Plastics processors receive pellets in 25 kg sacks on pallets. Cutting, lifting and shaking 200 sacks an hour by hand is heavy, dusty work, and scraps of sack end up in the product. They need a robot cell that takes sacks from a pallet, opens and empties them, sends the pellets on and drops the skins. The builder is a small machine maker with plain workshop machines and a local foundry. The customer's own fitters will install and maintain the cell with ordinary tools. It stands indoors in pellet dust. Forklifts bring pallets to one side, which must stay open. The pellets must reach an existing floor opening outside the guarded area.

| Item | Target or limit |
|---|---|
| Volume | 60 cells a year |
| Sack | 25 kg, 120 mm thick; pellets 0.6 t/m³ |
| Pallet | 1.2 × 1.0 m, 150 mm high, stacked to 1.5 m |
| Rate | 200 sacks an hour, 5 t/h |
| Payload at the robot's flange | 100 kg, gripping tool included |
| Tool mount | ISO 9409-1, 160 mm circle, six M10 |
| Floor opening | 130 mm square |
| Supply | 400 V three-phase, 7 kW; air at 6 bar |
| Fixed equipment on the floor | within 8 × 7 m |
| Clear height | 4.5 m |
| Guarding | fences at least 1.8 m high; ISO 13857 at the pellet outlet |
| Lumps and scraps | nothing thicker than 20 mm enters the conveying equipment |
| Clearing a blockage | from the floor, access no higher than 1.4 m |
| Mass | 3.5 t in all; heaviest single lift 1.5 t |
| Cost to build | €90,000, without control cabinet |

**Design reasoning**

**What the sack and the pallet ask**

1. **Heights.** The lowest sack's top is 270 mm above the floor. The gripper presses 443 mm below the flange, so the flange must come down to 713 mm. Over the hopper it carries a sack at 2,627 mm. These two heights, with sack centres 1.6 to 2.4 m from the waist, size the arm.

2. **Load.** A 25 kg sack leaves 75 kg for the gripper, which is estimated at about 55 kg. A snatched or dropped sack counts as 500 N.

**An arm that keeps the sack level**

3. **Four driven axes.** A gantry would put posts where the forklifts enter. A six-axis arm needs a driven pitch joint that holds 100 × 9.81 × 0.25 = 245 N m far out. Two parallelograms, made of a rear rod, a bell crank and a front rod, hold the flange level without a motor.

4. **Lengths.** The lower arm is 1,250 mm, the forearm 1,350 mm, and the flange lies 250 mm beyond the wrist. The base stands on a 1,200 mm pedestal. With the base on the floor, the wrist would have to be √(1,700² + 2,097²) = 2,700 mm from the shoulder over the hopper, and the links total 2,600 mm.

5. **Forearm limits.** The front rod's lever is 200 mm with the forearm level, but only 73 mm at +24°, where 245 N m becomes 3.4 kN. The controller therefore stops at +24°; downward it stops at −105°. A sensor backs it up, and rubber rings meet the rod at +30°.

**Turning and lifting 100 kg**

6. **One drive, three times.** Waist, shoulder and elbow each have the same 5.5 kW servo. Each gives 26 × 171 × 0.85 = 3,780 N m rated and about 9,400 N m peak, and turns at up to 105°/s. The elbow needs less, but 180 equal motors a year cost less to buy and stock. The waist reaches its ratio by 50 × 82/24, through a hollow reducer that lets the cables up the middle.

7. **Springs behind the shoulder.** Stretched level, the payload alone asks 100 × 9.81 × 2.6 = 2,550 N m, and the arm's own weight takes the total past the rated torque. Three nested springs pull with 11 to 21 kN. With the lower arm level they give 21 kN × 0.223 m = 4.7 kN m. The drive is left with an estimated 2,530 N m at most, still to be measured. A gas charge would be smaller, but needs seals and refilling by the customer's fitters.

8. **More than a full turn.** The waist turns ±185°, so a fixed stop can't work. A dog on the column pushes a slider 81 mm along two rods onto rubber rings.

**Holding a skin that has been cut open**

9. **Hooks, not suction.** Suction cups lose their grip once the sack is cut. Twelve curved 12 mm needles enter the top of the sack and hold the skin while it is shaken. Each 50 mm air cylinder gives 1,178 N at 6 bar, and a link turns its 100 mm stroke into a 120° swing. Stripper bars press on the sack and later push the skin off.

10. **A cut without scraps.** Two crossed blades stand 106 and 91 mm above the cages that carry the sack. They cut a cross of about 350 mm, which closes no loop and so frees no piece. Loose sieves with 16 mm slots lie below. They come out through a hatch in the slope, whose top edge is about 1.2 m above the floor, far under the blades.

**From hopper to floor opening**

11. **A level screw.** A chute to an opening outside the fence would need a much higher hopper. A shaftless spiral, 170 mm with 150 mm pitch, sweeps π/4 × 0.17² × 0.15 × 140 × 60 = 28.6 m³/h. At 45 % filling that is 7.7 t/h. It runs on an HDPE liner, and both pull out once the clamped spout and their screws are off.

12. **No leg under the pipe.** This keeps the floor free, but the hopper carries the overhang. Its slopes are therefore 4 mm against 2 mm for the walls, and its feet must be anchored.

**Guarding within the mass limit**

13. **Tube slats.** The fences are 2 m high, with 15 × 50 × 2 mm slats at 50 mm pitch. Solid slats would add 7.3 kg × 248 = 1.8 t and break the 3.5 t limit.

**Materials and processes at 60 a year**

14. **Castings.** Column, arms, crank, rods, wrist and balancer can are sand cast in A356, with 1.5° draft and 3 mm of stock on most machined faces. Cores make the arms hollow. A carbon-fibre forearm would be lighter, but its moulds and lay-up don't suit the cost aim. The base doesn't move, so it is ductile iron.

15. **The rest.** The pedestal is welded S235 tube, its top milled after welding. Hopper, conveyor pipe and funnel are stainless steel, and the pipe's liner is HDPE. Servos, reducers, bearings, cylinders, valve, spiral and worm gear motor are bought.

16. **Cables.** Motor, data and air lines plug into the rear of the base. At the motors, power plugs are M23 and resolver plugs M17, so they can't be swapped. Over 1,000 mm of cable runs free for the waist. Below the wrist, hose and cable are wound into coils, because the flange turns ±350°.

**Making**

- Cast, mill and drill the nine castings; clock each second side to the first.
- Turn pins, caps, piston and tool flange; harden and grind the pins.
- Turn, hob, harden and grind the waist gears.
- Laser-cut plates and sheets; break the edges that hands can reach.
- Saw and weld pedestal, hopper and four flat fence panels.

**Assembly and service**

1. Anchor the pedestal. Fit waist stop and reducer to base and column, then bolt the base down and fit the waist motor with its pinion.
2. Fit the shoulder reducer, lower arm and motor.
3. Close the balancer on the bench with a draw spindle. The piston then rests in the can's dome, so the closed can holds the springs. Hang it and bolt the piston to its rod.
4. Fit forearm, wrist, crank and rods; check that the flange stays level.
5. Pull the cables, fill the gears, zero the axes, and fit the gripper with its hooks last.
6. Set up the hopper with its conveyor and anchor it, then funnel and fences.

To release the balancer for service, set the lower arm at 83° and undo the piston's bolt through the dome.

**Check against the brief**

| Target | Verdict |
|---|---|
| Pallet | met: sack centres at 1.6 to 2.4 m, lowest and highest layer, lie within the joint limits; at worst the forearm stands at −99° of −105°, and the lower arm at about 10° of 0° |
| 200 sacks an hour | to be tested; 18 s a sack, and the longest waist move of 230° takes 2.2 s at full speed |
| 5 t/h | 7.7 t/h calculated; filling to be tested |
| Payload 100 kg | within rated torque by estimate; to be tested |
| Tool mount | met in circle, threads and 100 mm centring bore, but missed in the rim, which is 180 mm across, not the standard's 200 mm; before release the tool flange must be made 200 mm wide and the hose's hole beside it moved out to 120 mm from the axis, with the clearance of both worked out through the arm's whole motion. The model doesn't have this yet |
| Floor opening | met: 130 mm square mouth |
| Supply | 400 V and 6 bar met; 7 kW to be tested as a cycle mean, since the motor plates add up to 18.8 kW |
| Floor area | 6.92 × 5.93 m without light curtains, but missed with them: the funnel ends 5.19 m before the waist, and at the pallet the gripper reaches (2.4 + 0.54) × cos 20° = 2.76 m behind it, which leaves 0.05 m of 8 m for the curtains' distance |
| Height | met: 3.94 m with lower arm upright and forearm at +24° |
| Fences | met: 2.0 m |
| Outlet, ISO 13857 | met: 140 mm from grate to spiral; 120 mm needed behind 20 mm slots |
| Lumps | met: 16 mm slots |
| Clearing | met: about 1.2 m |
| Mass | 3.08 t as drawn, by estimate, but not shown with the light curtains and longer side fences, whose mass must be added up before release; heaviest lift met by estimate: the arm, 1.2 t |
| Cost | not costed; shared drives, castings and springs serve it, but prices for all parts and work must be added up against €90,000 before release |
| Pellet dust | the arm's bearings are sealed, but the gripper's ball bushes aren't specified so, and must be ordered with seals; the hopper has an 89 mm stub for extraction; the air flow it needs, and whether the dust can explode, are still to be worked out |
| Ordinary tools | spanners and hexagon keys fit the screws; the balancer's draw spindle and the flange's two-pin zeroing gauge are special, and must be supplied with the cell; a spare waist motor must come with its pinion fitted, which is shrunk on at 150 °C |

**Trade-offs I accept**

- The fences stand inside the arm's reach. A zone monitor in the cabinet must keep the gripper off them, and its safety level is still to be proved. Behind the slats' 35 mm gaps ISO 13857 asks 850 mm to the gripper. The monitor's zones must be worked out to keep that distance, also at the pallet's new place, or the slats must stand closer, though gaps of 20 mm would add about 0.37 t and use up nearly all that the mass limit leaves.
- The gripper can meet the arm's own shoulder when the arm is folded right back, so the controller must limit the fold by the flange's angle.
- Parked over the hopper, the gripper hangs 2,348 − 443 − 1,764 = 141 mm above the cages, and the blades stand higher still. The elbow alone lowers it that far in about 7°, and the shoulder alone in about 4.5°, so the controller lets either lower it there only on the set path onto the cages.
- The open side and the gap at the hopper need light curtains that come with the cell and act on its stop circuit. This need is missed, because the pallet behind the arm leaves them no room. Before release the pallet's place must move beside the arm, a quarter turn from the hopper, with the arm barred from the open side. Half a pallet and half the gripper then leave 8 − 5.19 − 0.5 − 0.54 = 1.77 m for the curtains' distance. Still to be worked out are the arm's path between side fence and hopper, the curtains' distance from the arm's stopping time, and how the side fences, which end 0.74 m behind the waist, are carried on to the curtains within the mass limit. The model still has the pallet behind the arm and no light curtains.
- An unanchored hopper would tip if someone leaned on the outlet. Its feet must therefore be bolted to the floor as soon as it stands, before anyone works at the pipe.
- The column has two heavy places that may shrink. The first casting is to be cut open there.

design.py (build123d, millimetres) builds the pieces and their assembly, and ends with product, the parts list, where each made piece names the folder of its shop programs. Its other words: bodies: what moves as one, the first standing still; joins: how the copies of a body hold; joints: a tree, each at 0 in the pose drawn; stops: copies that meet at the end of a range; loops: pins that close a linkage; couples: gears, screws, belts and cables; followers: pushed along until they touch; springs: their two ends; cables: drawn only; order: each copy with the way it comes from, and how far; show: about six seconds of the product at work; stands: false if it is held, hung or bolted down; mounted: what a wall, door or bench holds; pushed: stays until it is moved on; carries: the load of its use; yearly: how many are made in a year; spec: the ratings, loads, sizes and flows of such a product; drives: what moves each axis; tools: tool points with their payload; unit: two parts of one bought reducer or screw; tolerances: datums, sizes and fits that matter, by piece. Part 1 of 6:

FILE: design.py
"""Bag unpacking robot cell: four-axis palletizing arm on a pedestal, hook gripper, cutter hopper and fences."""
import math
from collections import namedtuple
from functools import cache, partial

from build123d import *


# ---------------------------------------------------------------- axes
# Links are drawn in the arm's side view: X forward, Y up, Z toward the motor side, Z = 0 through the waist axis.
PEDESTAL_H = 1200
SHOULDER = (350, 690)  # from the waist axis and the base face
LOWER_ARM = 1250
FOREARM = 1350
TOOL = (250, -160)  # flange face from the wrist pivot
REAR_PIN = (-600, 290)  # rear rod's pins from shoulder and elbow
FRONT_PIN = (270, 200)  # front rod's pins from elbow and wrist
LOWER_ARM_ANGLE = 64
FOREARM_ANGLE = -22
TOOL_ANGLE = 15

# ---------------------------------------------------------------- castings
DRAFT = 1.5  # degrees
STOCK = 3  # on machined faces
LEAD = 1  # lead-in chamfer of seats
EDGE_BREAK = 0.4  # on the cut edges of sheet and plate that lie open to the hand
PILOT_PLAY = 0.02  # the middle of H7, round the pilots of motors and reducers
ROD_GATE, GATE, BIG_GATE = (30, 12), (28, 20), (44, 28)  # section of a gate, whose stub is milled 1 proud
CLAMP_HOLE = 7  # for the screws that hold a casting on the router's table

# ---------------------------------------------------------------- drives
Motor = namedtuple("Motor", "flange corner plate body long cap cap_long spigot pcd screw shaft shaft_long key bore gap stack pilot o_ring")
MAIN_MOTOR = Motor(180, 230, 20, 168, 255, 128, 90, 114.3, 200, 12, 35, 79, (10, 8, 50), 150, 96, (62, 162), 4, 162)
WRIST_MOTOR = Motor(130, 165, 12, 120, 135, 84, 35, 110, 145, 8, 22, 40, (6, 6, 25), 106, 64, (42, 82), 6, 120)
INPUT_GAP = 1  # between a motor's pilot and the hub of its input gear
POWER_THREAD, SIGNAL_THREAD, PLUG_LONG = 23, 17, 34  # M23 for power and brake, M17 for the resolver, so that neither plug fits the other's socket
# Cycloidal reducers, z = 0 at the case's seat, the output face at z = -drop
Reducer = namedtuple("Reducer", "flange thick spigot top barrel low out neck drop race pins hollow pcd count screw out_pcd out_count out_screw")
WAIST_REDUCER = Reducer(580, 30, 500, 15, 386, 100, 400, 336, 175, 26, 350, 140, 545, 24, 12, 330, 12, 16)
ARM_REDUCER = Reducer(325, 30, 284, 40, 282, 42, 253, 253, 62, 20, 250, 0, 304, 16, 12, 200, 12, 16)
WRIST_REDUCER = Reducer(176, 20, 140, 28, 138, 28, 118, 118, 38, 10, 118, 0, 160, 12, 8, 78, 6, 10)
OUTPUT_FLANGE_T, CARRIER_RECESS, CASE_RECESS = 40, (296, 140), 470  # the waist reducer's carrier is cored out from below, its case inside the pilot
MAIN_RATIO, WAIST_STAGE_RATIO, WRIST_RATIO = 171, 50, 60
MODULE, PINION_TEETH, WHEEL_TEETH, BACKLASH = 3, 24, 82, 0.12  # waist spur stage
GEAR_CENTRES = MODULE * (PINION_TEETH + WHEEL_TEETH) / 2
WHEEL_Z, WHEEL_FACE, WHEEL_BORE, WHEEL_PCD = 350, 26, 150, 180
PINION_FACE, PINION_HUB, PINION_NOSE = 30, 62, (39, 2)  # the nose stops on the shaft's shoulder, clear of the motor's housing
# The pinion slides over its key at 150 C and shrinks tight, and a locked screw in the shaft's centre thread draws it against the shoulder
PINION_SHRINK, PINION_RECESS, PINION_WASHER, PINION_LOCK_T = 0.02, (46, 21), (45, 13, 6), 2.5
TUBE_D, TUBE_BORE, TUBE_TOP, TUBE_SEAL_D = 120, 108, 396, 150  # cable tube in the waist
LIP_PRELOAD = 0.14  # of a shaft seal's section
CORD, FACE_GROOVE, CASE_GROOVE = 3, (21, 2.4), (4, 2.5)  # O-rings, and width and depth of their grooves under motors and in reducers' pilots
MOTOR_SEAT, CASE_SEAT = 20, -125  # shoulder and elbow alike
OUTPUT_FACE = CASE_SEAT - ARM_REDUCER.drop

# Pivot sets, z = 0 at the lug's face: hollow pin, sealed double-row roller bearing, washer, locked screw, cap
Pivot = namedtuple("Pivot", "bore outer wide collar shoulder eye pilot screw screw_long cap_pcd cap_high")
ROD_PIVOT = Pivot(40, 68, 38, 52, 60, 96, 20, 16, 100, 82, 22)
CRANK_PIVOT = Pivot(60, 95, 46, 74, 85, 136, 20, 20, 110, 116, 26)
EYE_GAP, COLLAR_H, WASHER_T, LOCK_T, CAP_SPIGOT = 4, 9, 6, 3.4, 2
CAP_SCREW = (5, 35)
END_FLOAT = 1  # each way, of the second bearing on the pitch axis and on the trunnions
# The balancer's pin has a pressed shank and a wide flange, and its eye slides and tilts on a spherical bearing
BALANCER_PIVOT = ROD_PIVOT._replace(bore=50, wide=33, pilot=40, screw_long=120)
PIN_FLANGE, PIN_PRESS, BALL_FLOAT, BALL_PRESS = (76, 5), 0.06, 1, 0.04
BALL_BORE, BALL_D, BALL_WIDE, BALL_RING_WIDE = 45, 60, 32, 25  # ISO 12240-1 GE 45

# ---------------------------------------------------------------- base
BASE_Y = 50  # the pedestal's centre lies behind the waist axis
FOOT_H, BASE_WALL_H, BASE_H = 35, 185, 250
BASE_LOW = (405, 190, 360)  # half width, end of the flat side, half length
BASE_HIGH = (385, 125, 325)
BASE_TOP_D, BASE_WALL = 610, 24
BASE_BOLTS = [(394, 279), (284, 352)]  # eight M24
BASE_PIN, BASE_PIN_IN = (341, 318), 20
SWORD_LAND, SWORD_FLANK, BASE_PIN_ZONE = 3, 30, 0.07  # the sword pin's diamond head; the position tolerance of the pins' holes
FOOT_R = 54
LUG_ANGLES, LUG_Z = (0, 42), 140
BOX_W, BOX_END, BOX_H = 470, 455, 205  # connector box
PANEL = (420, 160, 6)
PANEL_Z, PANEL_WINDOW = 108, (350, 104)
PANEL_SCREWS = [(x, y) for x in (-195, 0, 195) for y in (-67, 67)]
GASKET_T, GASKET_FITTED, RIM_TAPE = 3, 2.5, (12, 4.5)  # under the panel, and between base and pedestal
# Trailing stop of the waist: the column's dog pushes a slider along two rods behind the axis, onto rubber rings
WAIST_TURN = 185
DOG = (292, 350, 25)  # underside, reach, half width
SLIDER, SLIDER_Y, SLIDER_Z = (50, 100, 90), 312, 238
STOP_ROD_D, STOP_ROD_Y, STOP_ROD_Z, STOP_RING = 25, (335, 390), 258, (50, 20)
STOP_EAR_T, STOP_EAR_TOP = 45, 288
# Zero gauges: a feeler drops into a dimple at waist 0, lower arm upright and forearm level; a gauge with two pins, in flange and wrist, zeroes the fourth axis
GAUGE_REACH, DIMPLE_D, WAIST_GAUGE_R, WAIST_GAUGE_REACH = 61, 6, 324, 41
ELBOW_GAUGE_R, ELBOW_GAUGE_ANGLE, ELBOW_GAUGE_Z = 188, -120, -67
ZERO_SHOULDER, ZERO_ELBOW, ZERO_PIN_D = 90, -90, 6
FLANGE_Y = 285  # column's underside
FLOOR_Z, FLOOR_T = FLANGE_Y - WAIST_REDUCER.drop, 36  # seat of the waist reducer

# ---------------------------------------------------------------- column
FLANGE_D, FLANGE_T = 610, 35
DECK_D, DECK_Y = 480, 402
CHAMBER_D, CHAMBER_Y = 430, 380
WAIST_MOTOR_ANGLE, WAIST_MOTOR_Y = 60, 450  # from the rear toward the motor side
BARREL_R, BARREL_NEAR, BARREL_FAR = 175, 45, -150
MOTOR_RECESS_D, GEAR_ROOM_D = 270, 278
TRUNNION, TRUNNION_CORE = (-275, 685), 62  # its place, and its hole as cast
BALANCER_Z, TRUNNION_HALF = -200, 195
YOKE = (-80, 35, 208, 236)  # over the balancer: from, to, inner and outer radius
YOKE_PAD_Y, YOKE_PAD_Z, YOKE_SCREWS = 126, 18, (-58, -22, 14)  # a pad for a hose carrier on its near side; three screws close its holes
ROD_LUG_FACE, ROD_LUG_BACK = -269, -343
STOP_R, STOP_Z, LEDGE_HALF = 210, -92, 80  # shoulder stops
BUFFER_D, BUFFER_H = 50, 20
SHOULDER_RANGE = (0, 129)  # above level

# ---------------------------------------------------------------- lower arm
LOWER_MID, LOWER_WALL, LOWER_CORNER = -223, 22, 14
LOWER_ROWS = [(0, -174, 174, -374, OUTPUT_FACE), (208, -130, 130, -396, OUTPUT_FACE), (417, -115, 115, -402, OUTPUT_FACE), (625, -115, 115, -374, OUTPUT_FACE),
              (833, -115, 115, -314, OUTPUT_FACE), (1042, -115, 115, -288, OUTPUT_FACE), (LOWER_ARM, -115, 115, -286, OUTPUT_FACE)]
HUB_R, HUB_NEAR, HUB_FAR, HUB_POCKET = 175, -153, -384, 135
HEAD_R, HEAD_FAR_R, HEAD_NEAR, HEAD_FAR = 155, 140, -172, -290
BOLT_FLOOR = -223  # under the output screws
EAR_R, EAR_ANGLE, EAR_FACE, EAR_BACK = 230, 97, -225, -318  # balancer's pin
LEDGE = (184, 236, -62)  # from, to, near face
ELBOW_RANGE = (-161, 19)  # from the stretched arm
FOLD_LUG = (905, 985, 109)  # from, to, back
FOLD_STOP = (300, -99, 8.6)  # where its buffer meets the forearm's underside: x, y, slope
CORE_HOLE_X, LOOM_HOLE = 400, (1005, -30)
COVER_T = 2

# ---------------------------------------------------------------- forearm; cast, not carbon fibre
FORE_MID, FORE_WALL, FORE_CORNER = -50, 14, 12
TIP_R, TIP_HALF = 56, 65
FORE_ROWS = [(0, -146, 146, -120, 33), (225, -110, 122, -114, 38), (450, -76, 111, -104, 45), (675, -48, 104, -92, 52),
             (900, -33, 95, -80, 58), (1125, -37, 80, -68, 61), (FOREARM, -53, 53, -61, 61)]
HEEL_R, HEEL_NEAR_R, HEEL_NEAR = 167, 146, 37
FORE_WINDOW = (340, 12, 140, 56)  # x, y, length, height
FORE_BOSSES, FORE_PAD = [(525, 30), (877, 28)], [(175, 60, 10), (240, 60, 10)]
FORE_CORE_HOLES = [(400, 20), (700, 28), (1020, 26)]  # on the far side
FOREARM_RANGE = (-105, 24)  # above level, short of the front rod's dead points
VANE_R, VANE_T, SENSOR_R, SENSOR_GAP = 84, 22, 74, 1.2  # the sensor in the wrist sees the vane on the tip only within that range
# Past the sensor, at 30 degrees, two rubber rings on a post meet the front rod, 6 degrees short of its dead point
ARM_STOP, ARM_STOP_Z, ARM_STOP_FOOT, ARM_STOP_CONE, ARM_STOP_COLLAR = (560, -14), -110, 70, 107, 36
ROD_STUD = (20, 50)

# ---------------------------------------------------------------- bell crank and rods
CRANK_MID, CRANK_RIM, CRANK_WEB, CRANK_RIB = -322, 46, 22, 16  # the web lies between ribs along its edges
ROD_T, ROD_CORNER = 36, 8
REAR_ROD_ROWS = [(0, 0, 30), (156, 26, 35), (312, 74, 38), (469, 108, 39), (625, 122, 39), (781, 112, 38), (937, 84, 37), (1094, 42, 35), (LOWER_ARM, 0, 30)]  # x, bow, half height
REAR_ROD_HOLES = [(105, 16), (625, 122), (1140, 30)]
FRONT_ROD_H, FRONT_ROD_T = 48, 40
FRONT_ROD_CLAMP_X = (80, 300)  # from each eye, on the neutral axis
WRIST_LUG_FACE, WRIST_LUG_BACK = -186, -112

# ---------------------------------------------------------------- wrist
CUP_R, CUP_WALL, CUP_LOW, CUP_HIGH, NECK_R = 114, 16, -55, 65, 93
FLANGE_PLATE_T = 28
WRIST_SEAT = TOOL[1] + FLANGE_PLATE_T + WRIST_REDUCER.drop
WRIST_MOTOR_RISE = 85
TOOL_FLANGE_D, TOOL_PCD, TOOL_PILOT, TOOL_PILOT_H = 180, 160, 100, 8
GREASE_Y = -44  # filler and drain of the gear cavity
TOOL_BOX, TOOL_BOX_X = (90, 64, 45), 215  # connector box on the near cheek

# ---------------------------------------------------------------- balancer; springs, not a gas charge
CAN_R, CAN_BORE_R, CAN_MOUTH_R = 165, 150, 142
CAN_FRONT, CAN_REAR, CAN_DOME = 292, -205, 85  # from the trunnions
CAN_DOME_T = 12  # the wall thins from the trunnions to the dome, so that it freezes toward its riser
CAN_COVER_T, CAN_PCD, CAN_SCREWS = 20, 307, 12
PULL_ROD_D, PULL_ROD_LONG, PULL_EYE_SHANK = 40, 532, 70
PISTON_D, PISTON_T, PISTON_STEP = 274, 20, 8
Spring = namedtuple("Spring", "outer wire coils hand free seat")  # seat: its step on the piston and on the spring seat
# Nested and wound to alternate hands; they pull with 11 kN at the dead centre and 21 kN with the lower arm level
OUTER_SPRING, MIDDLE_SPRING, INNER_SPRING = (Spring(*sizes, 750 - k * PISTON_STEP, k * PISTON_STEP)
                                             for k, sizes in enumerate(((274, 22, 6.5, "right"), (218, 17, 8.5, "left"), (174, 13, 11, "right"))))
GUIDE_D, GUIDE_LONG, GUIDE_FLANGE, GUIDE_PCD = 60, 90, 130, 100
COVER_BOSS = (112, 10)
WIPER = (50, 7)
# Off the arm the piston lies on a rest in the dome, and the closed can holds the springs; at the dead centre it stands PISTON_GAP clear of it
PISTON_REST_D, DOME_HOLE, PISTON_GAP, PISTON_BOLT = 80, 60, 5, 80
CAN_PLUG_X, CAN_PLUG_ANGLE = -165, 22  # the springs are greased here

# ---------------------------------------------------------------- connector panel
MOTOR_SOCKET, MOTOR_SOCKET_AT, MOTOR_SOCKET_HOLES = (112, 35), (-100, -22), (130, 32)  # heavy-duty housing, size 24
DATA_SOCKETS, AIR_SOCKET, EARTH_STUD = [(-145, 26), (-100, 26)], (-55, 26), (-10, 30)
BOARD, BOARD_X, BOARD_HOLES, STANDOFF = (130, 84, 1.6), 95, (122, 76), 10
BOARD_CORNER, BOARD_HOLE, RESOLVER_PLUGS, PLUG_ROW, PLUG_TOP = 2, 3.2, [-42, -14, 14, 42], 28, 17

# ---------------------------------------------------------------- harness
COLUMN_LOOM_AT, COLUMN_LANES = (-2, -31), [(0, 8, 15), (-11, 0, 7), (0, -8, 15), (11, 0, 7)]  # place in the waist's tube; places in the loom and diameters: power and resolver of waist and shoulder
LOOM_AT, LOOM_R, LOOM_CABLES = (28, 8), 14, (15, 7, 8, 7, 12, 7)  # five round one: power and resolver of the elbow, air, tool, power and resolver of the wrist
LOOM_D, CLAMP_RISE = 40, 30
GRIP_D, GRIP_T, GRIP_Y, GRIP_COLLAR = 126, 20, TUBE_TOP + 1, 150  # the grip turns with the column
LOOP_RADII, LOOP_Z, LOOP_END = (212, 264), 30, 80  # under it both looms run free for over 1000, through the tube and round the base to their clamps
ELBOW_LOOP = [(1000, -255, -135), (925, -390, -90), (1025, -480, 0), (1155, -445, 25), (1265, -415, 0)]  # x, y and heading on the lower arm: 910 of loom between the clamps
# Round the pitch axis 420 of loom hang free between two clamps, which are never more than 340 apart; it bends to R90 at the tightest.
FORE_LOOP_Z, WRIST_LOOP_Z, LOOP_BOSS_R = -124, -146, 18  # both clamps stand on bosses, so that the loop passes outside the pivot's cap
WRIST_LOOP_START, WRIST_LOOP_BELLY, WRIST_LOOP_END, WRIST_LOOP_HEADINGS = (FOREARM - 175, 0), (-8, -64), (160, 35), (-45, -8, 70)  # the start on the forearm, the others on the wrist
# Under the tool box, hose and cable are each wound to a retractile coil: 1100 long down to the adapter, of which a full turn round the flange takes 700
COIL_R, COIL_TURNS, COIL_BEND, COIL_END = 28, 6, 28, 2  # the last bend ends this far over the adapter
COIL_HEADINGS, COIL_HANDS = (255, 45), (1, -1)  # of hose and cable as they leave the box, from the motor side toward the front

# ---------------------------------------------------------------- gripper (z = 0 on the flange's face, X along the jaws' travel)
Stock = namedtuple("Stock", "kind w h wall r", defaults=(0, 0, 0))
ADAPTER, DECK_T, CENTRING_DEPTH, FLANGE_PIN_IN = (375, 235, 15), 10, 8, 8
CENTRING_PLAY = 0.5  # over the ring, so that the adapter seats on the flange's face
POST, POST_H, POST_AT, POST_FOOT = Stock("round", 25), 110, (160, 90), (50, 15)
CROSS_BEAM, CROSS_X, CROSS_SCREWS = Stock("rect", 70, 50), 150, 18
LONG_BEAM, BEAM_LONG, BEAM_Y = Stock("rect", 40, 40), 1030, 178
SHAFT, SHAFT_DROP = Stock("round", 20), 44
SUPPORT, SUPPORT_H, SUPPORT_X = Stock("rect", 20, 40), 62, (100, 505)
BUSH, BUSH_H, BUSH_HOLES, BUSH_X = (50, 54, 41), 21, 40, 55
CARRIAGE, CARRIAGE_X, JAW_STROKE = (166, 420, 10), 297, 100
BRACKET_X, BRACKET_T, BRACKET_R, CYLINDER_Z = 320, 15, 40, -235
CYLINDER_D, CYLINDER_LONG, NOSE, PISTON_ROD = 57, 220, (45, 33), (20, 43, 32)  # rod: diameter, plain end, thread
JAW_LUG, JAW_LUG_H = Stock("rect", 20, 50), 88
# Each carriage swings a bar of curved needles by a link and a lever. They enter the sack's top, pass under the stripper bar and come up again, so the empty skin stays on them.
HOOK_X, HOOK_Z, HOOK_OPEN, HOOK_SWING = 190, -398, 75, 120
HANGER_W, HANGER_T, HANGER_HEAD, HANGER_SCREWS, HANGER_PAD = 40, 15, 104, (-40, 40), Stock("rect", 15, 40)
HOOK_BAR, HOOK_Y = Stock("rect", 30, 30), (-150, -95, -40, 40, 95, 150)
HOOK_D, HOOK_TAIL, HOOK_KNEE, HOOK_R, HOOK_ARC, HOOK_TIP, HOOK_POINT = 12, 20, 24, 70, 86, 26, 17  # one needle alone stalls the cylinder at about half its yield stress
HOOK_PIN_D, HOOK_PIN_X = 4, -7  # a spring pin holds and clocks the plain shank, near its tail where it is hardly bent
STRIPPER, STRIPPER_DROP = Stock("rect", 60, 10), 45  # its underside lies on the sack
LINK, LINK_RISE, LEVER_HUB, LEVER_T, LINK_LUG = (110, 24, 8), 40, 64, 12, Stock("rect", 40, 20)
LINK_PIN, HOOK_JOURNAL, BUSH_WALL = (10, 10), (12, 20), 1  # shoulder screws in flanged bushes
SACK_T = 120  # a full sack of 25 kg
VALVE, VALVE_X, HOSE_HOLE = (90, 56, 26), -40, (-72, -86, 26)

# ---------------------------------------------------------------- pedestal
PEDESTAL_W, TOP_T = 900, 28
TOP_STOCK, PEDESTAL_EARTH = 2, (390, 410)  # the top is milled flat after welding
PEDESTAL_TUBE = Stock("box", 100, 100, 6, 12)
FOOT_PLATE, FOOT_OUT, ANCHOR_AT = (230, 200, 15), 445, (85, 70)  # each leg stands wholly on its plate and is welded all round; two holes for the site's M20 floor anchors
GUSSET, GUSSET_T, GUSSET_R = 95, 8, 160

# ---------------------------------------------------------------- hopper
HOPPER, HOPPER_Y, SHEET = (1880, 1200), -2300, 2
SLOPE_T = 4  # slopes, neck, flange and pipe carry the conveyor, which has no leg: 90 MPa when it is full
RIM_LOW, RIM_TOP, RIM_STRIP = 1350, 1600, Stock("rect", 25, 4)
NECK_TUBE, NECK_LOW, NECK_TOP = Stock("box", 200, 200, 8, 16), 760, 815
OUTLET_D, OUTLET_T = 380, 12
PIPE, PIPE_Z, FUNNEL_Y = Stock("tube", 200, 0, 6), 550, -4790
FUNNEL_W, FUNNEL_H, FUNNEL_MOUTH, FUNNEL_FOOT_D, FUNNEL_FOOT_T = 800, 300, 130, 210, 6
STUB, STUB_LONG = Stock("tube", 89, 0, 2), 75
STAND_TUBE, LEG_LOW, LEG_TOP, STAND_RAIL_Z, LEG_PLATE_T = Stock("box", 50, 50, 3, 6), 80, 1400, 850, 20
BEARER, BEARER_Z, BEARER_ANGLE = Stock("tube", 40, 0, 3), 1570, 35
BEARER_PIN_R, BEARER_PIN_Z = 830, (1500, 1680)  # upright pins near the bearers' ends
HUB_BAR, HUB_LONG = Stock("rect", 80, 80), 160
CUTTER_POST, CUTTER_POST_H, BLADE_SCREWS = Stock("rect", 30, 30), 140, (30, 120)  # in a corner of the cross, and lower than the cages
BLADE, BLADE_HEEL, BLADE_BEVEL = (190, 260, 3), 145, 20  # reach, height, thickness; the edges stand 106 over the cages, and cut a cross of 350
BLADE_LOW, BLADE_LAP, BLADE_SLOT, CROSS_BLADE_H = 8, 135, 3.2, 245  # two blades, halved into each other: one point pierces, and the cuts meet without closing a loop
REST_ROD, REST, REST_R = Stock("round", 12), (1020, 500, 150), 20  # the two crossed cages that the sack lies on
REST_WING = (-200, -400)  # a loop beside the rear end of the upper cage
RIM_RAIL, RIM_RAIL_D, RIM_RAIL_R = (1100, 65), 20, 40  # length and height over the rim
SIEVE_Z, SIEVE_T, SIEVE_SLOT, SIEVE_GRID = 980, 6, (94, 16), (110, 22, 3, 21)  # two loose halves keep shreds and lumps from the spiral
SIEVE_BAR, SIEVE_BAR_Y = Stock("rect", 20, 10), 165  # on edge under them
# The sieves are cleared and drawn out through a hatch in the rear slope, from the floor and far under the blades. It lies inside the fences, where entering stops arm and conveyor
HATCH, HATCH_R, HATCH_DOWN, HATCH_LAP, HATCH_T = (480, 260), 30, 330, 36, 3  # opening, its corners, its middle from the slope's top, the cover's lap and thickness
HATCH_TAPE, HATCH_TAPE_FITTED, HATCH_STUD, HATCH_STUD_OUT = (12, 3), 2, (8, 20), 23
HANDLE, HANDLE_D, HANDLE_R = (SIEVE_GRID[0], 45), 8, 16  # span and height, on sieves and cover
KNOB_D, KNOB_H, KNOB_HUB, KNOB_THREAD = 40, 26, 14, 14  # DIN 6336
ANCHOR_D = 9  # holes for the site's M8 floor anchors

# ---------------------------------------------------------------- conveyor in the pipe (Z to the rear along its axis, z = 0 under the hopper's outlet)
SPIRAL_D, SPIRAL_HUB, SPIRAL_T, SPIRAL_PITCH, SPIRAL_TURNS, SPIRAL_START = 170, 70, 8, 150, 15.5, 20  # it ends out of a finger's reach through the grate, ISO 13857
LINER, LINER_LONG, LINER_PINS = Stock("tube", 187, 0, 6), 2385, (200, 300)  # the spiral runs on it
SPOUT_LONG, COUPLING = 180, (100, 3)  # the outlet comes off at a band coupling, and spiral and liner go in and pull out there
SHAFT_TUBE, SHAFT_TUBE_Z = Stock("tube", 48, 0, 3), 90
DRIVE_PLATE, DRIVE_PLATE_Z, DRIVE_PCD = (120, 60, 20), 150, 90  # width, reach under the axis, thickness
DRIVE_PILOT, DRIVE_SEAL, DROP_SLOT = (70, 3), (52, 7), (22, 50, 9)  # what passes the seal falls out by the slot
GEARBOX, GEARBOX_NECK, GEARBOX_FLANGE, WORM_RISE = (120, 144, 92), 44, (110, 110, 10), 50  # worm gearbox, size 50
HOLLOW_SHAFT, SPIRAL_STUB, SPIRAL_KEY, END_WASHER_T = 40, 25, (8, 3), 8  # DIN 6885
GRATE_T, GRATE_SLOT, GRATE_PITCH, GRATE_SLOTS = 3, 20, 25, 7  # keeps fingers from the spiral

# ---------------------------------------------------------------- fences
FENCE_X, FENCE_Y, FENCE_H = 3460, -3260, 2000  # outer corner
FENCE_LONG, FENCE_SHORT = 4000, 2500
FENCE_TUBE, END_POST, CAP_T = Stock("box", 80, 80, 3, 6), Stock("box", 60, 80, 3, 6), 3
SLAT, SLAT_PITCH = Stock("box", 15, 50, 2, 2.5), 50
FENCE_FOOT, FENCE_FOOT_LONG, FENCE_FEET = Stock("angle", 100, 65, 10), 150, ((400, 1550, 2700), (400, 2100))  # inside the bottom rails, each for two M12 floor anchors
CORNER_LUG, CORNER_GAP, CORNER_BOLTS = (110, 110, 8), 3, [(35, 85), (85, 35)]  # the two flat panels of a fence are bolted together inside the corner

# ================================================================ drawing aids
SLOPE = math.tan(math.radians(DRAFT))
UPRIGHT = Rot(-90, 0, 0)  # +Z to +Y
DOWNWARD = Rot(90, 0, 0)  # +Z to -Y
FAR = Rot(180, 0, 0)  # +Z to -Z
ALONG = Rot(0, 90, 0)  # +Z to +X
BELOW = (Align.CENTER, Align.CENTER, Align.MAX)
ABOVE = (Align.CENTER, Align.CENTER, Align.MIN)
PITCH = {3: 0.5, 4: 0.7, 5: 0.8, 6: 1, 8: 1.25, 10: 1.5, 12: 1.75, 16: 2, 20: 2.5, 24: 3}
CLEAR = {3: 3.4, 4: 4.5, 5: 5.5, 6: 6.6, 8: 9, 10: 11, 12: 13.5, 16: 17.5, 20: 22, 24: 26}

# A milled round seat, open toward +Z of its place: from floor up to top, out of a cast hole of diameter rough; a fit has its lead-in at mouth; an island stays.
Seat = namedtuple("Seat", "place d floor top rough mouth island", defaults=(0, None, 0))
# A drilled hole, into -Z of its place: d is the drill, tap the thread's diameter and thread its depth, sink a countersink's diameter.
Bore = namedtuple("Bore", "place d depth tap thread pitch reamed sink", defaults=(0, 0, 0, False, 0))


def polar(r, angle):
    return r * math.cos(math.radians(angle)), r * math.sin(math.radians(angle))


def plus(a, b):
    return a[0] + b[0], a[1] + b[1]


def circle_of(pcd, count, z=0, start=None):
    """Places on a pitch circle, the first half a step from +X."""
    return [Pos(*polar(pcd / 2, (180 / count if start is None else start) + k * 360 / count), z) for k in range(count)]


def tapped(place, d, thread, pitch=None):
    pitch = pitch or PITCH[d]
    return Bore(place, round(d - pitch + 0.001, 1), thread + 3 * pitch, d, thread, pitch)


def clear(place, d, depth):
    return Bore(place, CLEAR[d], depth + 1)


def sunk(place, d, depth):
    return Bore(place, CLEAR[d], depth + 1, sink=2.24 * d)  # ISO 10642


def turned(outline):
    """A solid of revolution about Z from (radius, z) corners."""
    with BuildPart() as piece:
        with BuildSketch(Plane.XZ):
            Polygon(*outline, align=None)
        revolve(axis=Axis.Z)
    return piece.part


def ring(outer, inner, z0, z1):
    return turned([(inner / 2, z0), (outer / 2, z0), (outer / 2, z1), (inner / 2, z1)])


def seat_cutter(s):
    r = s.d / 2
    side = [(r, s.top)] if s.mouth is None else [(r, s.mouth - LEAD), (r + LEAD, s.mouth), (r + LEAD, s.top)]
    return s.place * turned([(s.island / 2, s.floor), (r, s.floor), *side, (s.island / 2, s.top)])


def bore_cutter(b):
    r, tip = b.d / 2, b.d / 2 / math.tan(math.radians(59))
    mouth = [(b.tap / 2, 0.5), (b.tap / 2, -b.thread), (r, -b.thread)] if b.tap else [(b.sink / 2 + 0.5, 0.5), (r, r - b.sink / 2)] if b.sink else [(r, 0.5)]
    return b.place * turned([(0, 0.5), *mouth, (r, -b.depth), (0, -b.depth - tip)])


def machine(seats=(), bores=()):
    """Takes seats and holes out of the part that is being built."""
    for seat in seats:
        add(seat_cutter(seat), mode=Mode.SUBTRACT)
    if bores:
        add([bore_cutter(b) for b in bores], mode=Mode.SUBTRACT)


def belt(circles, inset=0, z=0):
    """The outline that a belt takes round circles (x, y, r), anticlockwise; a negative r is a hollow corner."""
    circles = [(x, y, r - inset) for x, y, r in circles]
    pairs = list(zip(circles, circles[1:] + circles[:1]))
    out = [math.atan2(b[1] - a[1], b[0] - a[0]) - math.acos((a[2] - b[2]) / math.dist(a[:2], b[:2])) for a, b in pairs]
    on = lambda c, t: (c[0] + c[2] * math.cos(t), c[1] + c[2] * math.sin(t), z)
    edges = []
    for (a, b), t, u in zip(pairs, out, out[1:] + out[:1]):
        edges.append(Edge.make_line(on(a, t), on(b, t)))
        if b[2]:
            sweep = (u - t) % math.tau - (math.tau if b[2] < 0 else 0)
            edges.append(Edge.make_three_point_arc(on(b, t), on(b, t + sweep / 2), on(b, u)))
    return Wire(edges)


def slab(circles, z0, z1, mid, edge=0):
    """A belt outline from z0 to z1, drafted both ways from the parting at mid, its free faces rounded by edge."""
    mid = min(max(mid, z0), z1)
    solid = Solid.make_loft([belt(circles, SLOPE * abs(z - mid), z) for z in sorted({z0, mid, z1})], ruled=True)
    ends = [e for e in solid.edges() if any(z != mid and abs(e.bounding_box().min.Z - z) + abs(e.bounding_box().max.Z - z) < 0.01 for z in (z0, z1))]
    return solid.fillet(edge, ends) if edge else solid


def block(x0, x1, y0, y1, r):
    return [(x0 + r, y0 + r, r), (x1 - r, y0 + r, r), (x1 - r, y1 - r, r), (x0 + r, y1 - r, r)]


def boss(at, r, z0, z1, mid, edge=0):
    """A round boss along Z, drafted both ways from the parting at mid."""
    mid = min(max(mid, z0), z1)
    with BuildPart() as piece:
        with BuildSketch(Plane.XZ) as half:
            Polygon((0, z0), *[(r - SLOPE * abs(z - mid), z) for z in sorted({z0, mid, z1})], (0, z1), align=None)
            if edge:
                fillet([v for v in half.vertices() if v.X > 1 and abs(v.Y - mid) > 0.01], edge)
        revolve(axis=Axis.Z)
    return Pos(*at) * piece.part


def gate(place, size, long):
    """A gate on the parting, from 12 inside the casting along the place's +X."""
    w, h = size[0] / 2, size[1] / 2
    with BuildPart() as runner:
        with BuildSketch(Plane.YZ.offset(-12)):
            Polygon((-w, 0), (2 - w, -h), (w - 2, -h), (w, 0), (w - 2, h), (2 - w, h), align=None)
        extrude(amount=12 + long)
    return place * runner.part


def even(rows, count=15):
    """Rows at even steps, on curves that pass through the given ones without overshoot."""
    rates = [[(v - u) / (b[0] - a[0]) for u, v in zip(a, b)] for a, b in zip(rows, rows[1:])]
    slopes = [rates[0], *([2 * p * q / (p + q) if p * q > 0 else 0 for p, q in zip(a, b)] for a, b in zip(rates, rates[1:])), rates[-1]]
    out = []
    for i in range(count):
        x = rows[0][0] + (rows[-1][0] - rows[0][0]) * i / (count - 1)
        k = min(sum(r[0] <= x for r in rows[1:]), len(rows) - 2)
        h = rows[k + 1][0] - rows[k][0]
        t = (x - rows[k][0]) / h
        out.append([(1 + 2 * t) * (1 - t) ** 2 * a + t * (1 - t) ** 2 * h * p + t * t * (3 - 2 * t) * b + t * t * (t - 1) * h * q for a, b, p, q in zip(rows[k], rows[k + 1], slopes[k], slopes[k + 1])])
    return out


def beam(rows, mid, corner, wall=0):
    """A cast beam along X, lofted through rows (x, y0, y1, z0, z1) with round corners and draft from mid; with wall, the room inside it."""
    wires = []
    for x, y0, y1, z0, z1 in even(rows):
        y0, y1, z0, z1 = y0 + wall, y1 - wall, z0 + wall, z1 - wall
        low, high = SLOPE * (mid - z0) + corner, SLOPE * (z1 - mid) + corner
        corners = [(y0 + low, z0 + corner, corner), (y1 - low, z0 + corner, corner), (y1, mid, 0), (y1 - high, z1 - corner, corner), (y0 + high, z1 - corner, corner), (y0, mid, 0)]
        wires.append(Plane.YZ.offset(x) * belt(corners[:2] + corners[3:5] if wall else corners))
    return Solid.make_loft(wires)


def eye_top(p):
    return COLLAR_H + p.wide + CAP_SPIGOT


def eye_seats(place, p=ROD_PIVOT, rough=0, play=0):
    """An eye's faced end, bearing seat and shoulder; place is the lug's face, and play lets the outer ring float each way."""
    top = eye_top(p) + play
    return [Seat(place, p.eye + 14, top, top + STOCK + 1 - play, rough), Seat(place, p.outer, COLLAR_H - play, top + 0.5, rough, top), Seat(place, p.shoulder, EYE_GAP - 0.5, COLLAR_H - play, rough)]


def two_sided_eye(place, p=ROD_PIVOT):
    """An eye whose back and small bore are cut first, and locate it for its face and bearing seat."""
    back = place * Pos(0, 0, EYE_GAP) * FAR
    return [Seat(back, p.eye + 14, 0, STOCK + 1), Seat(back, p.shoulder, EYE_GAP - COLLAR_H - 1, 0.5, mouth=0), *eye_seats(place, p)[:2]]


def eye_bores(place, p=ROD_PIVOT, play=0):
    return [tapped(place * at, CAP_SCREW[0], 15) for at in circle_of(p.cap_pcd, 4, eye_top(p) + play)]


def lug_seats(place, p=ROD_PIVOT, face=None):
    return [Seat(place, face or p.eye + 14, 0, STOCK + 1), Seat(place, p.bore, -p.pilot, 0.5, 0, 0)]


def lug_recess(place, p=ROD_PIVOT):
    """Cast in where the pin's pilot is bored later."""
    return place * boss((0, 0), p.bore / 2 - STOCK + 0.5, STOCK - p.pilot, STOCK + 6, STOCK + 6, 3)


def lug_bores(place, p=ROD_PIVOT):
    return [tapped(place * Pos(0, 0, -p.pilot), p.screw, p.screw_long - COLLAR_H - p.wide - WASHER_T - p.pilot + 3)]


def motor_places(m, z=0):
    return circle_of(m.pcd, 4, z)


def motor_seats(place, m, deep, rough):
    """The O-ring's groove and the pilot's bore; under the small motor the groove reaches in to the pilot."""
    outer, (wide, low) = m.o_ring + 2 * CORD, FACE_GROOVE
    land = outer - 2 * wide > m.spigot
    return [Seat(place, outer, -low, 0.5, island=outer - 2 * wide) if land else Seat(place, outer, -low, 0.5, rough),
            Seat(place, m.spigot + PILOT_PLAY, -deep, 0.5, rough, 0 if land else -low)]


def case_places(r, z=0):
    return circle_of(r.pcd, r.count, z)


def output_places(r, z=0):
    return circle_of(r.out_pcd, r.out_count, z)


def drive_seats(at):
    """Motor seat and reducer seat of shoulder and elbow."""
    near, far, r = at * Pos(0, 0, MOTOR_SEAT), at * Pos(0, 0, CASE_SEAT) * FAR, ARM_REDUCER
    return [Seat(near, MAIN_MOTOR.corner + 8, 0, STOCK + 0.5, 108), *motor_seats(near, MAIN_MOTOR, 8, 108),
            Seat(far, r.spigot + PILOT_PLAY, -r.top - 2, 0.5, GEAR_ROOM_D, 0)]


def drive_bores(at):
    near, far = at * Pos(0, 0, MOTOR_SEAT), at * Pos(0, 0, CASE_SEAT) * FAR
    return [tapped(near * p, MAIN_MOTOR.screw, 24) for p in motor_places(MAIN_MOTOR)] + [tapped(far * p, ARM_REDUCER.screw, 24) for p in case_places(ARM_REDUCER)]


def loom_bore(place):
    return tapped(place, 8, 14)


def gauge_bore(place):
    return tapped(place, 16, 16, 1.5)._replace(depth=19)


def feeler_bore(place, long):
    return Bore(place, 5, long + 1)


def dimple(place):
    return Bore(place, DIMPLE_D, 1)


def zero_hole(place, r):
    return Bore(place * Rot(0, 0, 60) * Pos(r, 0) * ALONG, ZERO_PIN_D, 10, reamed=True)


def gear_room(at, far_end):
    """The core of a gear cavity, with its prints through the motor seat and the reducer seat."""
    r = GEAR_ROOM_D / 2
    return at * turned([(0, far_end), (r, far_end), (r, MOTOR_SEAT - 46), (r - 10, MOTOR_SEAT - 36),
                        (54, MOTOR_SEAT - 36), (54, MOTOR_SEAT + STOCK + 2), (53, MOTOR_SEAT + 55), (0, MOTOR_SEAT + 55)])


# ================================================================ base (z up from its underside)
PANEL_AT = Pos(0, BOX_END - SLOPE * (PANEL_Z - STOCK), PANEL_Z) * Rot(DRAFT - 90, 0, 0)
BASE_BOLT_PLACES = [Pos(sx * x, sy * y, FOOT_H) for x, y in BASE_BOLTS for sx in (-1, 1) for sy in (-1, 1)]
BASE_PIN_PLACES = [Pos(sx * BASE_PIN[0], -BASE_PIN[1], FOOT_H) for sx in (-1, 1)]
BASE_GATE = Pos(BASE_BOLTS[0][0] + FOOT_R + 1, BASE_BOLTS[0][1], STOCK)
CEILING_Z = FLOOR_Z - FLOOR_T + 8
BASE_LOOMS = [Rot(0, 0, LOOP_END) * Pos(r, 0, CEILING_Z) * Rot(0, 0, -90) * FAR for r in LOOP_RADII]
BASE_EARTHS = [Pos(-175, 170, CEILING_Z) * FAR, Pos(205, 420, BOX_H)]  # inside and outside
SLIDER_TRAVEL = math.ceil(polar(DOG[1], WAIST_TURN - 180)[1] + DOG[2] + SLIDER[0] / 2)
STOP_EAR_X = SLIDER_TRAVEL + SLIDER[0] / 2 + STOP_RING[1]
STOP_ROD_HALF = STOP_EAR_X + STOP_EAR_T
STOP_ROD_SETS = [Pos(STOP_EAR_X + STOP_EAR_T / 2, y, STOP_EAR_TOP) for y in STOP_ROD_Y]


def base_plan(size, z, inset=0, corner=45):
    """Flat sides, a bowed front and a bowed rear."""
    x, y, end = (v - inset for v in size)
    with BuildSketch(Plane.XY.offset(z)) as plan:
        with BuildLine():
            Line((x, -y), (x, y))
            ThreePointArc((x, y), (0, end), (-x, y))
            Line((-x, y), (-x, -y))
            ThreePointArc((-x, -y), (0, -end), (x, -y))
        make_face()
        fillet(plan.vertices(), corner)
    return plan.sketch


@cache
def base_body():
    with BuildPart() as base:
        loft([base_plan(BASE_LOW, STOCK, -6), base_plan(BASE_HIGH, BASE_H + 20, 12)], ruled=True)
        add(turned([(0, -10), (520, -10), (520, BASE_WALL_H - 62), (BASE_TOP_D / 2, BASE_H - 12), (BASE_TOP_D / 2 - 1, BASE_H), (0, BASE_H)]), mode=Mode.INTERSECT)
        (xa, ya), (xb, yb) = BASE_BOLTS
        for sx in (-1, 1):
            for sy in (-1, 1):
                foot = [(sx * xa, sy * ya, FOOT_R), (sx * xb, sy * yb, FOOT_R), (sx * 20, sy * 320, FOOT_R), (sx * 345, sy * 140, FOOT_R)]
                add(slab(foot[::sx * sy], STOCK, FOOT_H + 2, STOCK, 5))
                add(slab([(sx * x, sy * y, FOOT_R - 4) for x, y in BASE_BOLTS], -STOCK, STOCK, STOCK))
        add(slab(block(-BOX_W / 2, BOX_W / 2, 200, BOX_END, 20), STOCK, BOX_H, STOCK, 10))
        for angle in LUG_ANGLES:  # lugs of the zero gauge and the sling
            lug = [belt(block(-w, w, -end, -290, 8), 0, z) for w, end, z in ((62, 360 + angle * 0.8, LUG_Z), (36, 338, BASE_H - 2))]
            add(Rot(0, 0, angle) * Solid.make_loft(lug, ruled=True))
        add(boss((0, -WAIST_GAUGE_R), 13, BASE_H - 6, STOP_EAR_TOP, 0, 2))
        for way in (-1, 1):  # ears of the trailing stop
            add(slab(block(*sorted((way * (STOP_EAR_X - 1.2), way * (STOP_ROD_HALF + 2))), SLIDER_Y - 4, SLIDER_Y + SLIDER[1] + 8, 6), BOX_H - 20, STOP_EAR_TOP, 0, 2))
    return base.part


@cache
def base_rooms():
    """The core under the reducer's floor with the way to the connector box"""
    with BuildPart() as room:
        loft([base_plan(BASE_LOW, -40, BASE_WALL - 8), base_plan(BASE_HIGH, BASE_H + 20, BASE_WALL + 12)], ruled=True)
        add(turned([(0, -50), (520, -50), (520, BASE_WALL_H - 90), (304, BASE_H - 48), (294, BASE_H - 56), (290, FLOOR_Z - FLOOR_T + 22), (276, CEILING_Z),
                    (WAIST_REDUCER.out / 2, CEILING_Z), (WAIST_REDUCER.out / 2 - 10, FLOOR_Z - FLOOR_T - STOCK), (0, FLOOR_Z - FLOOR_T - STOCK)]), mode=Mode.INTERSECT)
        add(slab(block(-BOX_W / 2 + 22, BOX_W / 2 - 22, 205, BOX_END - 16, 14), -40, BOX_H - 24, -40, 8) - ring(594, 0, -50, BASE_H))
        add(PANEL_AT * slab(block(-PANEL_WINDOW[0] / 2, PANEL_WINDOW[0] / 2, -PANEL_WINDOW[1] / 2, PANEL_WINDOW[1] / 2, 16), -40, 1, -40))
        add(boss((0, 0), 76, 40, FLOOR_Z + 30, 40))
    return room.part


def base_well():
    """Where the waist reducer sits"""
    r = WAIST_REDUCER
    return turned([(0, FLOOR_Z + STOCK), (r.out / 2 - STOCK, FLOOR_Z + STOCK), (r.out / 2 - STOCK + 0.3, FLOOR_Z + 10), (r.spigot / 2 + 4, FLOOR_Z + 12), (r.spigot / 2 + 12, FLOOR_Z + 20),
                   (r.spigot / 2 + 15, BASE_H - 16), (r.flange / 2 - 4, BASE_H - 14), (r.flange / 2 - 3, BASE_H + 1), (0, BASE_H + 1)])


BASE_CLAMPS = [Bore(p, CLAMP_HOLE, 44) for p in circle_of(464, 8, FLOOR_Z + 12)]
BASE_PLUGS = [b.place * Pos(0, 0, CEILING_Z - FLOOR_Z - 12) * FAR for b in BASE_CLAMPS]
BASE_SEATS = [Seat(Pos(0, 0, FLOOR_Z), WAIST_REDUCER.out - 4 * STOCK, 0, STOCK, 146), Seat(Pos(0, 0, FLOOR_Z), WAIST_REDUCER.out + PILOT_PLAY, 0, 11, WAIST_REDUCER.out - 4 * STOCK, 10),
              Seat(Pos(0, 0, FLOOR_Z - FLOOR_T) * FAR, WAIST_REDUCER.out, 0, STOCK, 146),
              *[Seat(p, 50, 0, 2.5) for p in BASE_BOLT_PLACES], *[Seat(Pos(sx * BASE_PIN[0], sy * BASE_PIN[1]) * FAR, 254, 0, STOCK + 1) for sx in (-1, 1) for sy in (-1, 1)]]
BASE_BORES = [*[clear(p, 24, FOOT_H) for p in BASE_BOLT_PLACES], *[Bore(p * Pos(0, 0, -FOOT_H) * FAR, 20, FOOT_H + 4, reamed=True, sink=22) for p in BASE_PIN_PLACES],
              *[clear(p, 16, FLOOR_T) for p in output_places(WAIST_REDUCER, FLOOR_Z)],
              *[tapped(PANEL_AT * Pos(*p), 6, 12) for p in PANEL_SCREWS], dimple(Pos(0, -WAIST_GAUGE_R, STOP_EAR_TOP)),
              *[tapped(p, 10, 13, 1) for p in BASE_PLUGS], *[loom_bore(p) for p in BASE_LOOMS], *[tapped(p, 6, 12) for p in BASE_EARTHS],
              *[Bore(Pos(way * (STOP_ROD_HALF + 0.5), y, STOP_ROD_Z) * Rot(0, way * 90, 0), STOP_ROD_D, STOP_EAR_T + 2) for way in (-1, 1) for y in STOP_ROD_Y], *[tapped(p, 8, 21) for p in STOP_ROD_SETS]]


@cache
def make_base():
    with BuildPart() as base:
        add(base_body())
        add([base_rooms(), base_well()], mode=Mode.SUBTRACT)
        add(gate(BASE_GATE, BIG_GATE, 0).split(Plane.XY))
        machine(BASE_SEATS, BASE_CLAMPS + BASE_BORES)
    return base.part

@cache
def make_rim_tape():
    """Follows the foot of the base's wall"""
    with BuildPart() as tape:
        with BuildSketch():
            for inset, mode in ((2, Mode.ADD), (2 + RIM_TAPE[0], Mode.SUBTRACT)):
                add(base_plan(BASE_LOW, 0, inset, 60 - inset) + Face(belt(block(-BOX_W / 2, BOX_W / 2, 200, BOX_END, 20), inset)), mode=mode)
        extrude(amount=RIM_TAPE[1], dir=(0, 0, 1))
    return tape.part


# ================================================================ rotating column (Y up from the base face)
WAIST_MOTOR_X, WAIST_MOTOR_Z = polar(GEAR_CENTRES, 180 - WAIST_MOTOR_ANGLE)
WAIST_MOTOR_AT = Pos(WAIST_MOTOR_X, WAIST_MOTOR_Y, WAIST_MOTOR_Z) * UPRIGHT
COLUMN_PIN = plus(SHOULDER, REAR_PIN)
TRUNNION_FACES = [Pos(*TRUNNION, BALANCER_Z + TRUNNION_HALF), Pos(*TRUNNION, BALANCER_Z - TRUNNION_HALF) * FAR]
COLUMN_LUG = Pos(*COLUMN_PIN, ROD_LUG_FACE)
YOKE_SCREW_PLACES = [Pos(*plus(TRUNNION, (x, YOKE_PAD_Y)), YOKE_PAD_Z) for x in YOKE_SCREWS]
COLUMN_FOOT = Pos(0, FLANGE_Y) * DOWNWARD
WAIST_GAUGE_AT = Pos(WAIST_GAUGE_R, STOP_EAR_TOP + 1 + WAIST_GAUGE_REACH) * UPRIGHT
SHOULDER_DIMPLE = Pos(*SHOULDER, STOP_Z) * Rot(0, 0, ZERO_SHOULDER) * Pos(BARREL_R + 1 + SLOPE * STOP_Z, 0) * ALONG
# the buffers' seats face the ledge of the lower arm at the ends of its range
COLUMN_STOPS = [Pos(*SHOULDER, STOP_Z) * Rot(0, 0, angle) * Pos(STOP_R, way * (LEDGE_HALF + BUFFER_H + 4)) * Rot(way * (90 + DRAFT), 0, 0) for angle, way in zip(SHOULDER_RANGE, (-1, 1))]
COLUMN_PLUGS = [Pos(x, DECK_Y - 2, z) * UPRIGHT for x, z in ((88, 120), (60, -170), (-160, -90))]  # waist oil: filler, suction and vent
SHOULDER_PLUGS = [Pos(*SHOULDER, -50) * Rot(0, 0, angle) * Pos(BARREL_R, 0) * ALONG for angle in (60, -70)]  # filler and drain
DECK_FALL = (STOCK + 6) / (DECK_D / 2 - 6)
COLUMN_LOOM = Rot(0, 82, 0) * Pos(0, DECK_Y + STOCK) * Rot(0, 0, -math.degrees(math.atan(DECK_FALL))) * Pos(216, 0) * UPRIGHT
WALL_T, WALL_WEB = eye_top(ROD_PIVOT) - EYE_GAP + STOCK, 34
NEAR_WALL = BALANCER_Z + TRUNNION_HALF + EYE_GAP
FAR_WALL = BALANCER_Z - TRUNNION_HALF - EYE_GAP
NECK = [(140, 340, 25), (215, 340, 28), (385, 570, 40), (SHOULDER[0] - 60, SHOULDER[1] - 40, 60), (110, 470, 25)]


def cored_eye(place):
    """Cast in where a pivot's bearing seat and shoulder are bored later."""
    return place * turned([(0, 0), (27.3, 0), (27.6, COLLAR_H + 2), (TRUNNION_CORE / 2, COLLAR_H + 2), (TRUNNION_CORE / 2 + 1, WALL_T + 10), (0, WALL_T + 10)])


@cache
def column_body():
    (sx, sy), (tx, ty) = SHOULDER, TRUNNION
    with BuildPart() as column:
        add(slab(NECK, BARREL_FAR + 6, BARREL_NEAR - 8, 0, 8))
        add(slab([(150, 370, 14), (208, 360, 14), (374, 576, 14), (280, 630, 14), (130, 468, 14)], BARREL_FAR, -2, BARREL_FAR), mode=Mode.SUBTRACT)
        with BuildSketch() as half:  # flange and deck
            Polygon((0, FLANGE_Y - STOCK), (FLANGE_D / 2, FLANGE_Y - STOCK), (FLANGE_D / 2, FLANGE_Y + FLANGE_T - 1), (DECK_D / 2 + 12, FLANGE_Y + FLANGE_T + 1),
                    (DECK_D / 2 - 6, DECK_Y - 6), (0, DECK_Y + STOCK), align=None)
            fillet([v for v in half.vertices() if v.X > 1 and v.Y > FLANGE_Y], 8)
        revolve(axis=Axis.Y)
        add(UPRIGHT * turned([(0, DECK_Y - 10), (GRIP_COLLAR / 2 + 3, DECK_Y - 10), (GRIP_COLLAR / 2, GRIP_Y + GRIP_T + 6), (0, GRIP_Y + GRIP_T + 10)]))
        add(slab(block(DECK_D / 2 - 20, DOG[1], DOG[0], WAIST_GAUGE_AT.position.Y, 5), -DOG[2], DOG[2], 0, 2))
        add(boss(SHOULDER, BARREL_R + 1, BARREL_FAR - STOCK, BARREL_NEAR, 0, 6))
        rib = [belt(circles, 0, z) for z, circles in ((BARREL_NEAR - 14, [(205, 334, 18), (226, 338, 18), (392, 556, 18), (380, 560, 18)]), (135, [(204, 326, 10), (214, 326, 10), (226, 344, 10), (220, 344, 10)]))]
        add(Solid.make_loft(rib, ruled=True))  # buttress from the flange to the barrel's rim
        pad = MAIN_MOTOR.flange / 2 + 3
        add(slab(block(WAIST_MOTOR_X - pad, WAIST_MOTOR_X + pad, FLANGE_Y + 20, WAIST_MOTOR_Y + STOCK + 4, 8), 10, WAIST_MOTOR_Z + pad - 4, 0, 5))
        # the balancer's cradle: near wall, floor, far wall, yoke and the lug of the rear rod
        add(slab([(-205, 385, 22), (120, 405, 22), (200, sy, 20), (190, sy + 45, 26), (tx, ty, 66)], NEAR_WALL, NEAR_WALL + WALL_WEB, NEAR_WALL, 4))
        add(boss(TRUNNION, 58, NEAR_WALL + 10, NEAR_WALL + WALL_T, 0, 3))
        add(slab(block(-250, -40, 352, DECK_Y + 4, 16), FAR_WALL - 20, 10, 0))
        add(slab([(-226, 376, 26), (-70, 376, 26), (tx, ty, 66)], FAR_WALL - WALL_WEB, FAR_WALL, FAR_WALL - 12, 4))
        add(boss(TRUNNION, 58, FAR_WALL - WALL_T, FAR_WALL - 10, FAR_WALL - 10, 3))
        x0, x1, inner, outer = YOKE
        axis = Axis((0, ty, BALANCER_Z), (-1, 0, 0))
        with BuildSketch(Plane.XZ.offset(-ty), mode=Mode.PRIVATE) as band:
            with Locations((tx + (x0 + x1) / 2, BALANCER_Z + (inner + outer) / 2)):
                RectangleRounded(x1 - x0, outer - inner, 6)
        revolve(band.sketch.rotate(axis, -10), axis, 200)
        add(slab(block(tx + x0 + 3, tx + x1 - 3, ty + YOKE_PAD_Y - 18, ty + YOKE_PAD_Y + 18, 8), YOKE_PAD_Z - 38, YOKE_PAD_Z, 0, 3))
        lean = [Plane.XZ.offset(-y) * belt(block(x0, x1, z0, z1, 10)) for y, x0, x1, z0, z1 in
                ((ty + 150, tx - 66, tx + 28, BALANCER_Z - 178, BALANCER_Z - 150), (COLUMN_PIN[1], COLUMN_PIN[0] - 42, COLUMN_PIN[0] + 42, ROD_LUG_BACK + 4, ROD_LUG_FACE - 28))]
        add(Solid.make_loft(lean, ruled=True))
        add(boss(COLUMN_PIN, ROD_PIVOT.eye / 2 + 1, ROD_LUG_BACK, ROD_LUG_FACE + STOCK, ROD_LUG_FACE + STOCK, 0))
        for angle, way in zip(SHOULDER_RANGE, (-1, 1)):  # buffer lugs
            y = LEDGE_HALF + BUFFER_H + 4
            lug = block(70, STOP_R + 32, *sorted((way * (y - 2.4), way * (y + 42))), 10)
            add(Pos(*SHOULDER) * Rot(0, 0, angle) * slab(lug, STOP_Z - 34, 12, 0, 4))
        add(boss(SHOULDER, MOTOR_RECESS_D / 2, MOTOR_SEAT + STOCK, BARREL_NEAR + 4, BARREL_NEAR + 4, 5), mode=Mode.SUBTRACT)
        add(lug_recess(COLUMN_LUG), mode=Mode.SUBTRACT)
        add([cored_eye(face) for face in TRUNNION_FACES], mode=Mode.SUBTRACT)
        add(slab(block(14, 88, GRIP_Y + GRIP_T + 12, DECK_Y + 104, 14), -10, 70, 70), mode=Mode.SUBTRACT)  # cable arch
    return column.part


@cache
def column_rooms():
    """Cores of the shoulder's gear cavity and of the waist's gear chamber"""
    r = WAIST_REDUCER.spigot / 2 - STOCK
    with BuildPart() as chamber:
        add(UPRIGHT * turned([(0, FLANGE_Y - 50), (r, FLANGE_Y - 50), (r, FLANGE_Y + 14), (CHAMBER_D / 2 + 6, FLANGE_Y + 14), (CHAMBER_D / 2 + 2, FLANGE_Y + 50), (CHAMBER_D / 2 - 6, CHAMBER_Y - 10), (CHAMBER_D / 2 - 16, CHAMBER_Y),
                              (TUBE_SEAL_D / 2 - STOCK, CHAMBER_Y), (TUBE_SEAL_D / 2 - STOCK, CHAMBER_Y + 10), (GRIP_D / 2, CHAMBER_Y + 10), (GRIP_D / 2, GRIP_Y + GRIP_T),
                              (TUBE_BORE / 2, GRIP_Y + GRIP_T), (TUBE_BORE / 2, DECK_Y + 46), (0, DECK_Y + 46)]))
        add(WAIST_MOTOR_AT * turned([(0, -125), (76, -125), (74, -44), (64, -34), (0, -34)]))
        add(Pos(-125, 0, 32) * UPRIGHT * boss((0, 0), 19, CHAMBER_Y - 10, DECK_Y + 26, CHAMBER_Y - 10, 8))
    shoulder = gear_room(Pos(*SHOULDER), BARREL_FAR - 50) + Pos(*SHOULDER) * ring(ARM_REDUCER.flange - 3, 0, BARREL_FAR - 50, CASE_SEAT - STOCK)
    return [shoulder, chamber.part]


COLUMN_SEATS = [Seat(COLUMN_FOOT, FLANGE_D + 14, 0, STOCK + 1, WAIST_REDUCER.spigot - 2 * STOCK), Seat(COLUMN_FOOT, WAIST_REDUCER.spigot - 4 * STOCK, -WAIST_REDUCER.top - 2, -13, CHAMBER_D + 10),
                Seat(COLUMN_FOOT, WAIST_REDUCER.spigot + PILOT_PLAY, -WAIST_REDUCER.top - 2, 0.5, WAIST_REDUCER.spigot - 2 * STOCK, 0),
                *motor_seats(WAIST_MOTOR_AT, MAIN_MOTOR, 35, 0), Seat(COLUMN_FOOT, TUBE_SEAL_D - 3 * STOCK, FLANGE_Y - CHAMBER_Y - 13, FLANGE_Y - CHAMBER_Y - 10, TUBE_SEAL_D - 16),
                Seat(COLUMN_FOOT, TUBE_SEAL_D, FLANGE_Y - CHAMBER_Y - 13, FLANGE_Y - CHAMBER_Y + 0.5, TUBE_SEAL_D - 2 * STOCK, FLANGE_Y - CHAMBER_Y),
                Seat(Pos(*SHOULDER, BARREL_FAR) * FAR, 2 * BARREL_R + 4, 0, STOCK, ARM_REDUCER.flange - 3),
                Seat(Pos(*SHOULDER, CASE_SEAT) * FAR, ARM_REDUCER.flange - 4, 0, STOCK + 0.5, ARM_REDUCER.spigot - 2 * STOCK),
                Seat(Pos(*SHOULDER, CASE_SEAT) * FAR, ARM_REDUCER.flange + 3, 0, CASE_SEAT - BARREL_FAR + 0.5, ARM_REDUCER.flange - 3), *drive_seats(Pos(*SHOULDER)),
                *[s for face, play in zip(TRUNNION_FACES, (0, END_FLOAT)) for s in eye_seats(face, rough=TRUNNION_CORE, play=play)], *lug_seats(COLUMN_LUG, face=102)]
COLUMN_CLAMPS = [Bore(Pos(x, y, BARREL_NEAR - 6), CLAMP_HOLE, 48) for x, y in ((-130, 710), (-30, 710), (70, 620), (-10, 520), (200, 470))]
COLUMN_DECK_CLAMPS = [Bore(p * Pos(0, 0, 4), CLAMP_HOLE, 28) for p in COLUMN_PLUGS]
COLUMN_BORES = [*[tapped(COLUMN_FOOT * p, 12, FLANGE_T + 4) for p in case_places(WAIST_REDUCER)],
                *[tapped(WAIST_MOTOR_AT * p, 12, 24) for p in motor_places(MAIN_MOTOR)], *drive_bores(Pos(*SHOULDER)),
                *[b for face, play in zip(TRUNNION_FACES, (0, END_FLOAT)) for b in eye_bores(face, play=play)], *lug_bores(COLUMN_LUG), *[tapped(p, 10, 21) for p in COLUMN_STOPS],
                *[tapped(p * Pos(0, 0, 4), 16, 28, 1.5) for p in COLUMN_PLUGS], *[tapped(p, 16, 40, 1.5) for p in SHOULDER_PLUGS], loom_bore(COLUMN_LOOM),
                tapped(Pos(WAIST_GAUGE_R, DOG[0]) * DOWNWARD, 16, WAIST_GAUGE_REACH + 1, 1.5), dimple(SHOULDER_DIMPLE), *[tapped(p, 12, 22) for p in YOKE_SCREW_PLACES]]
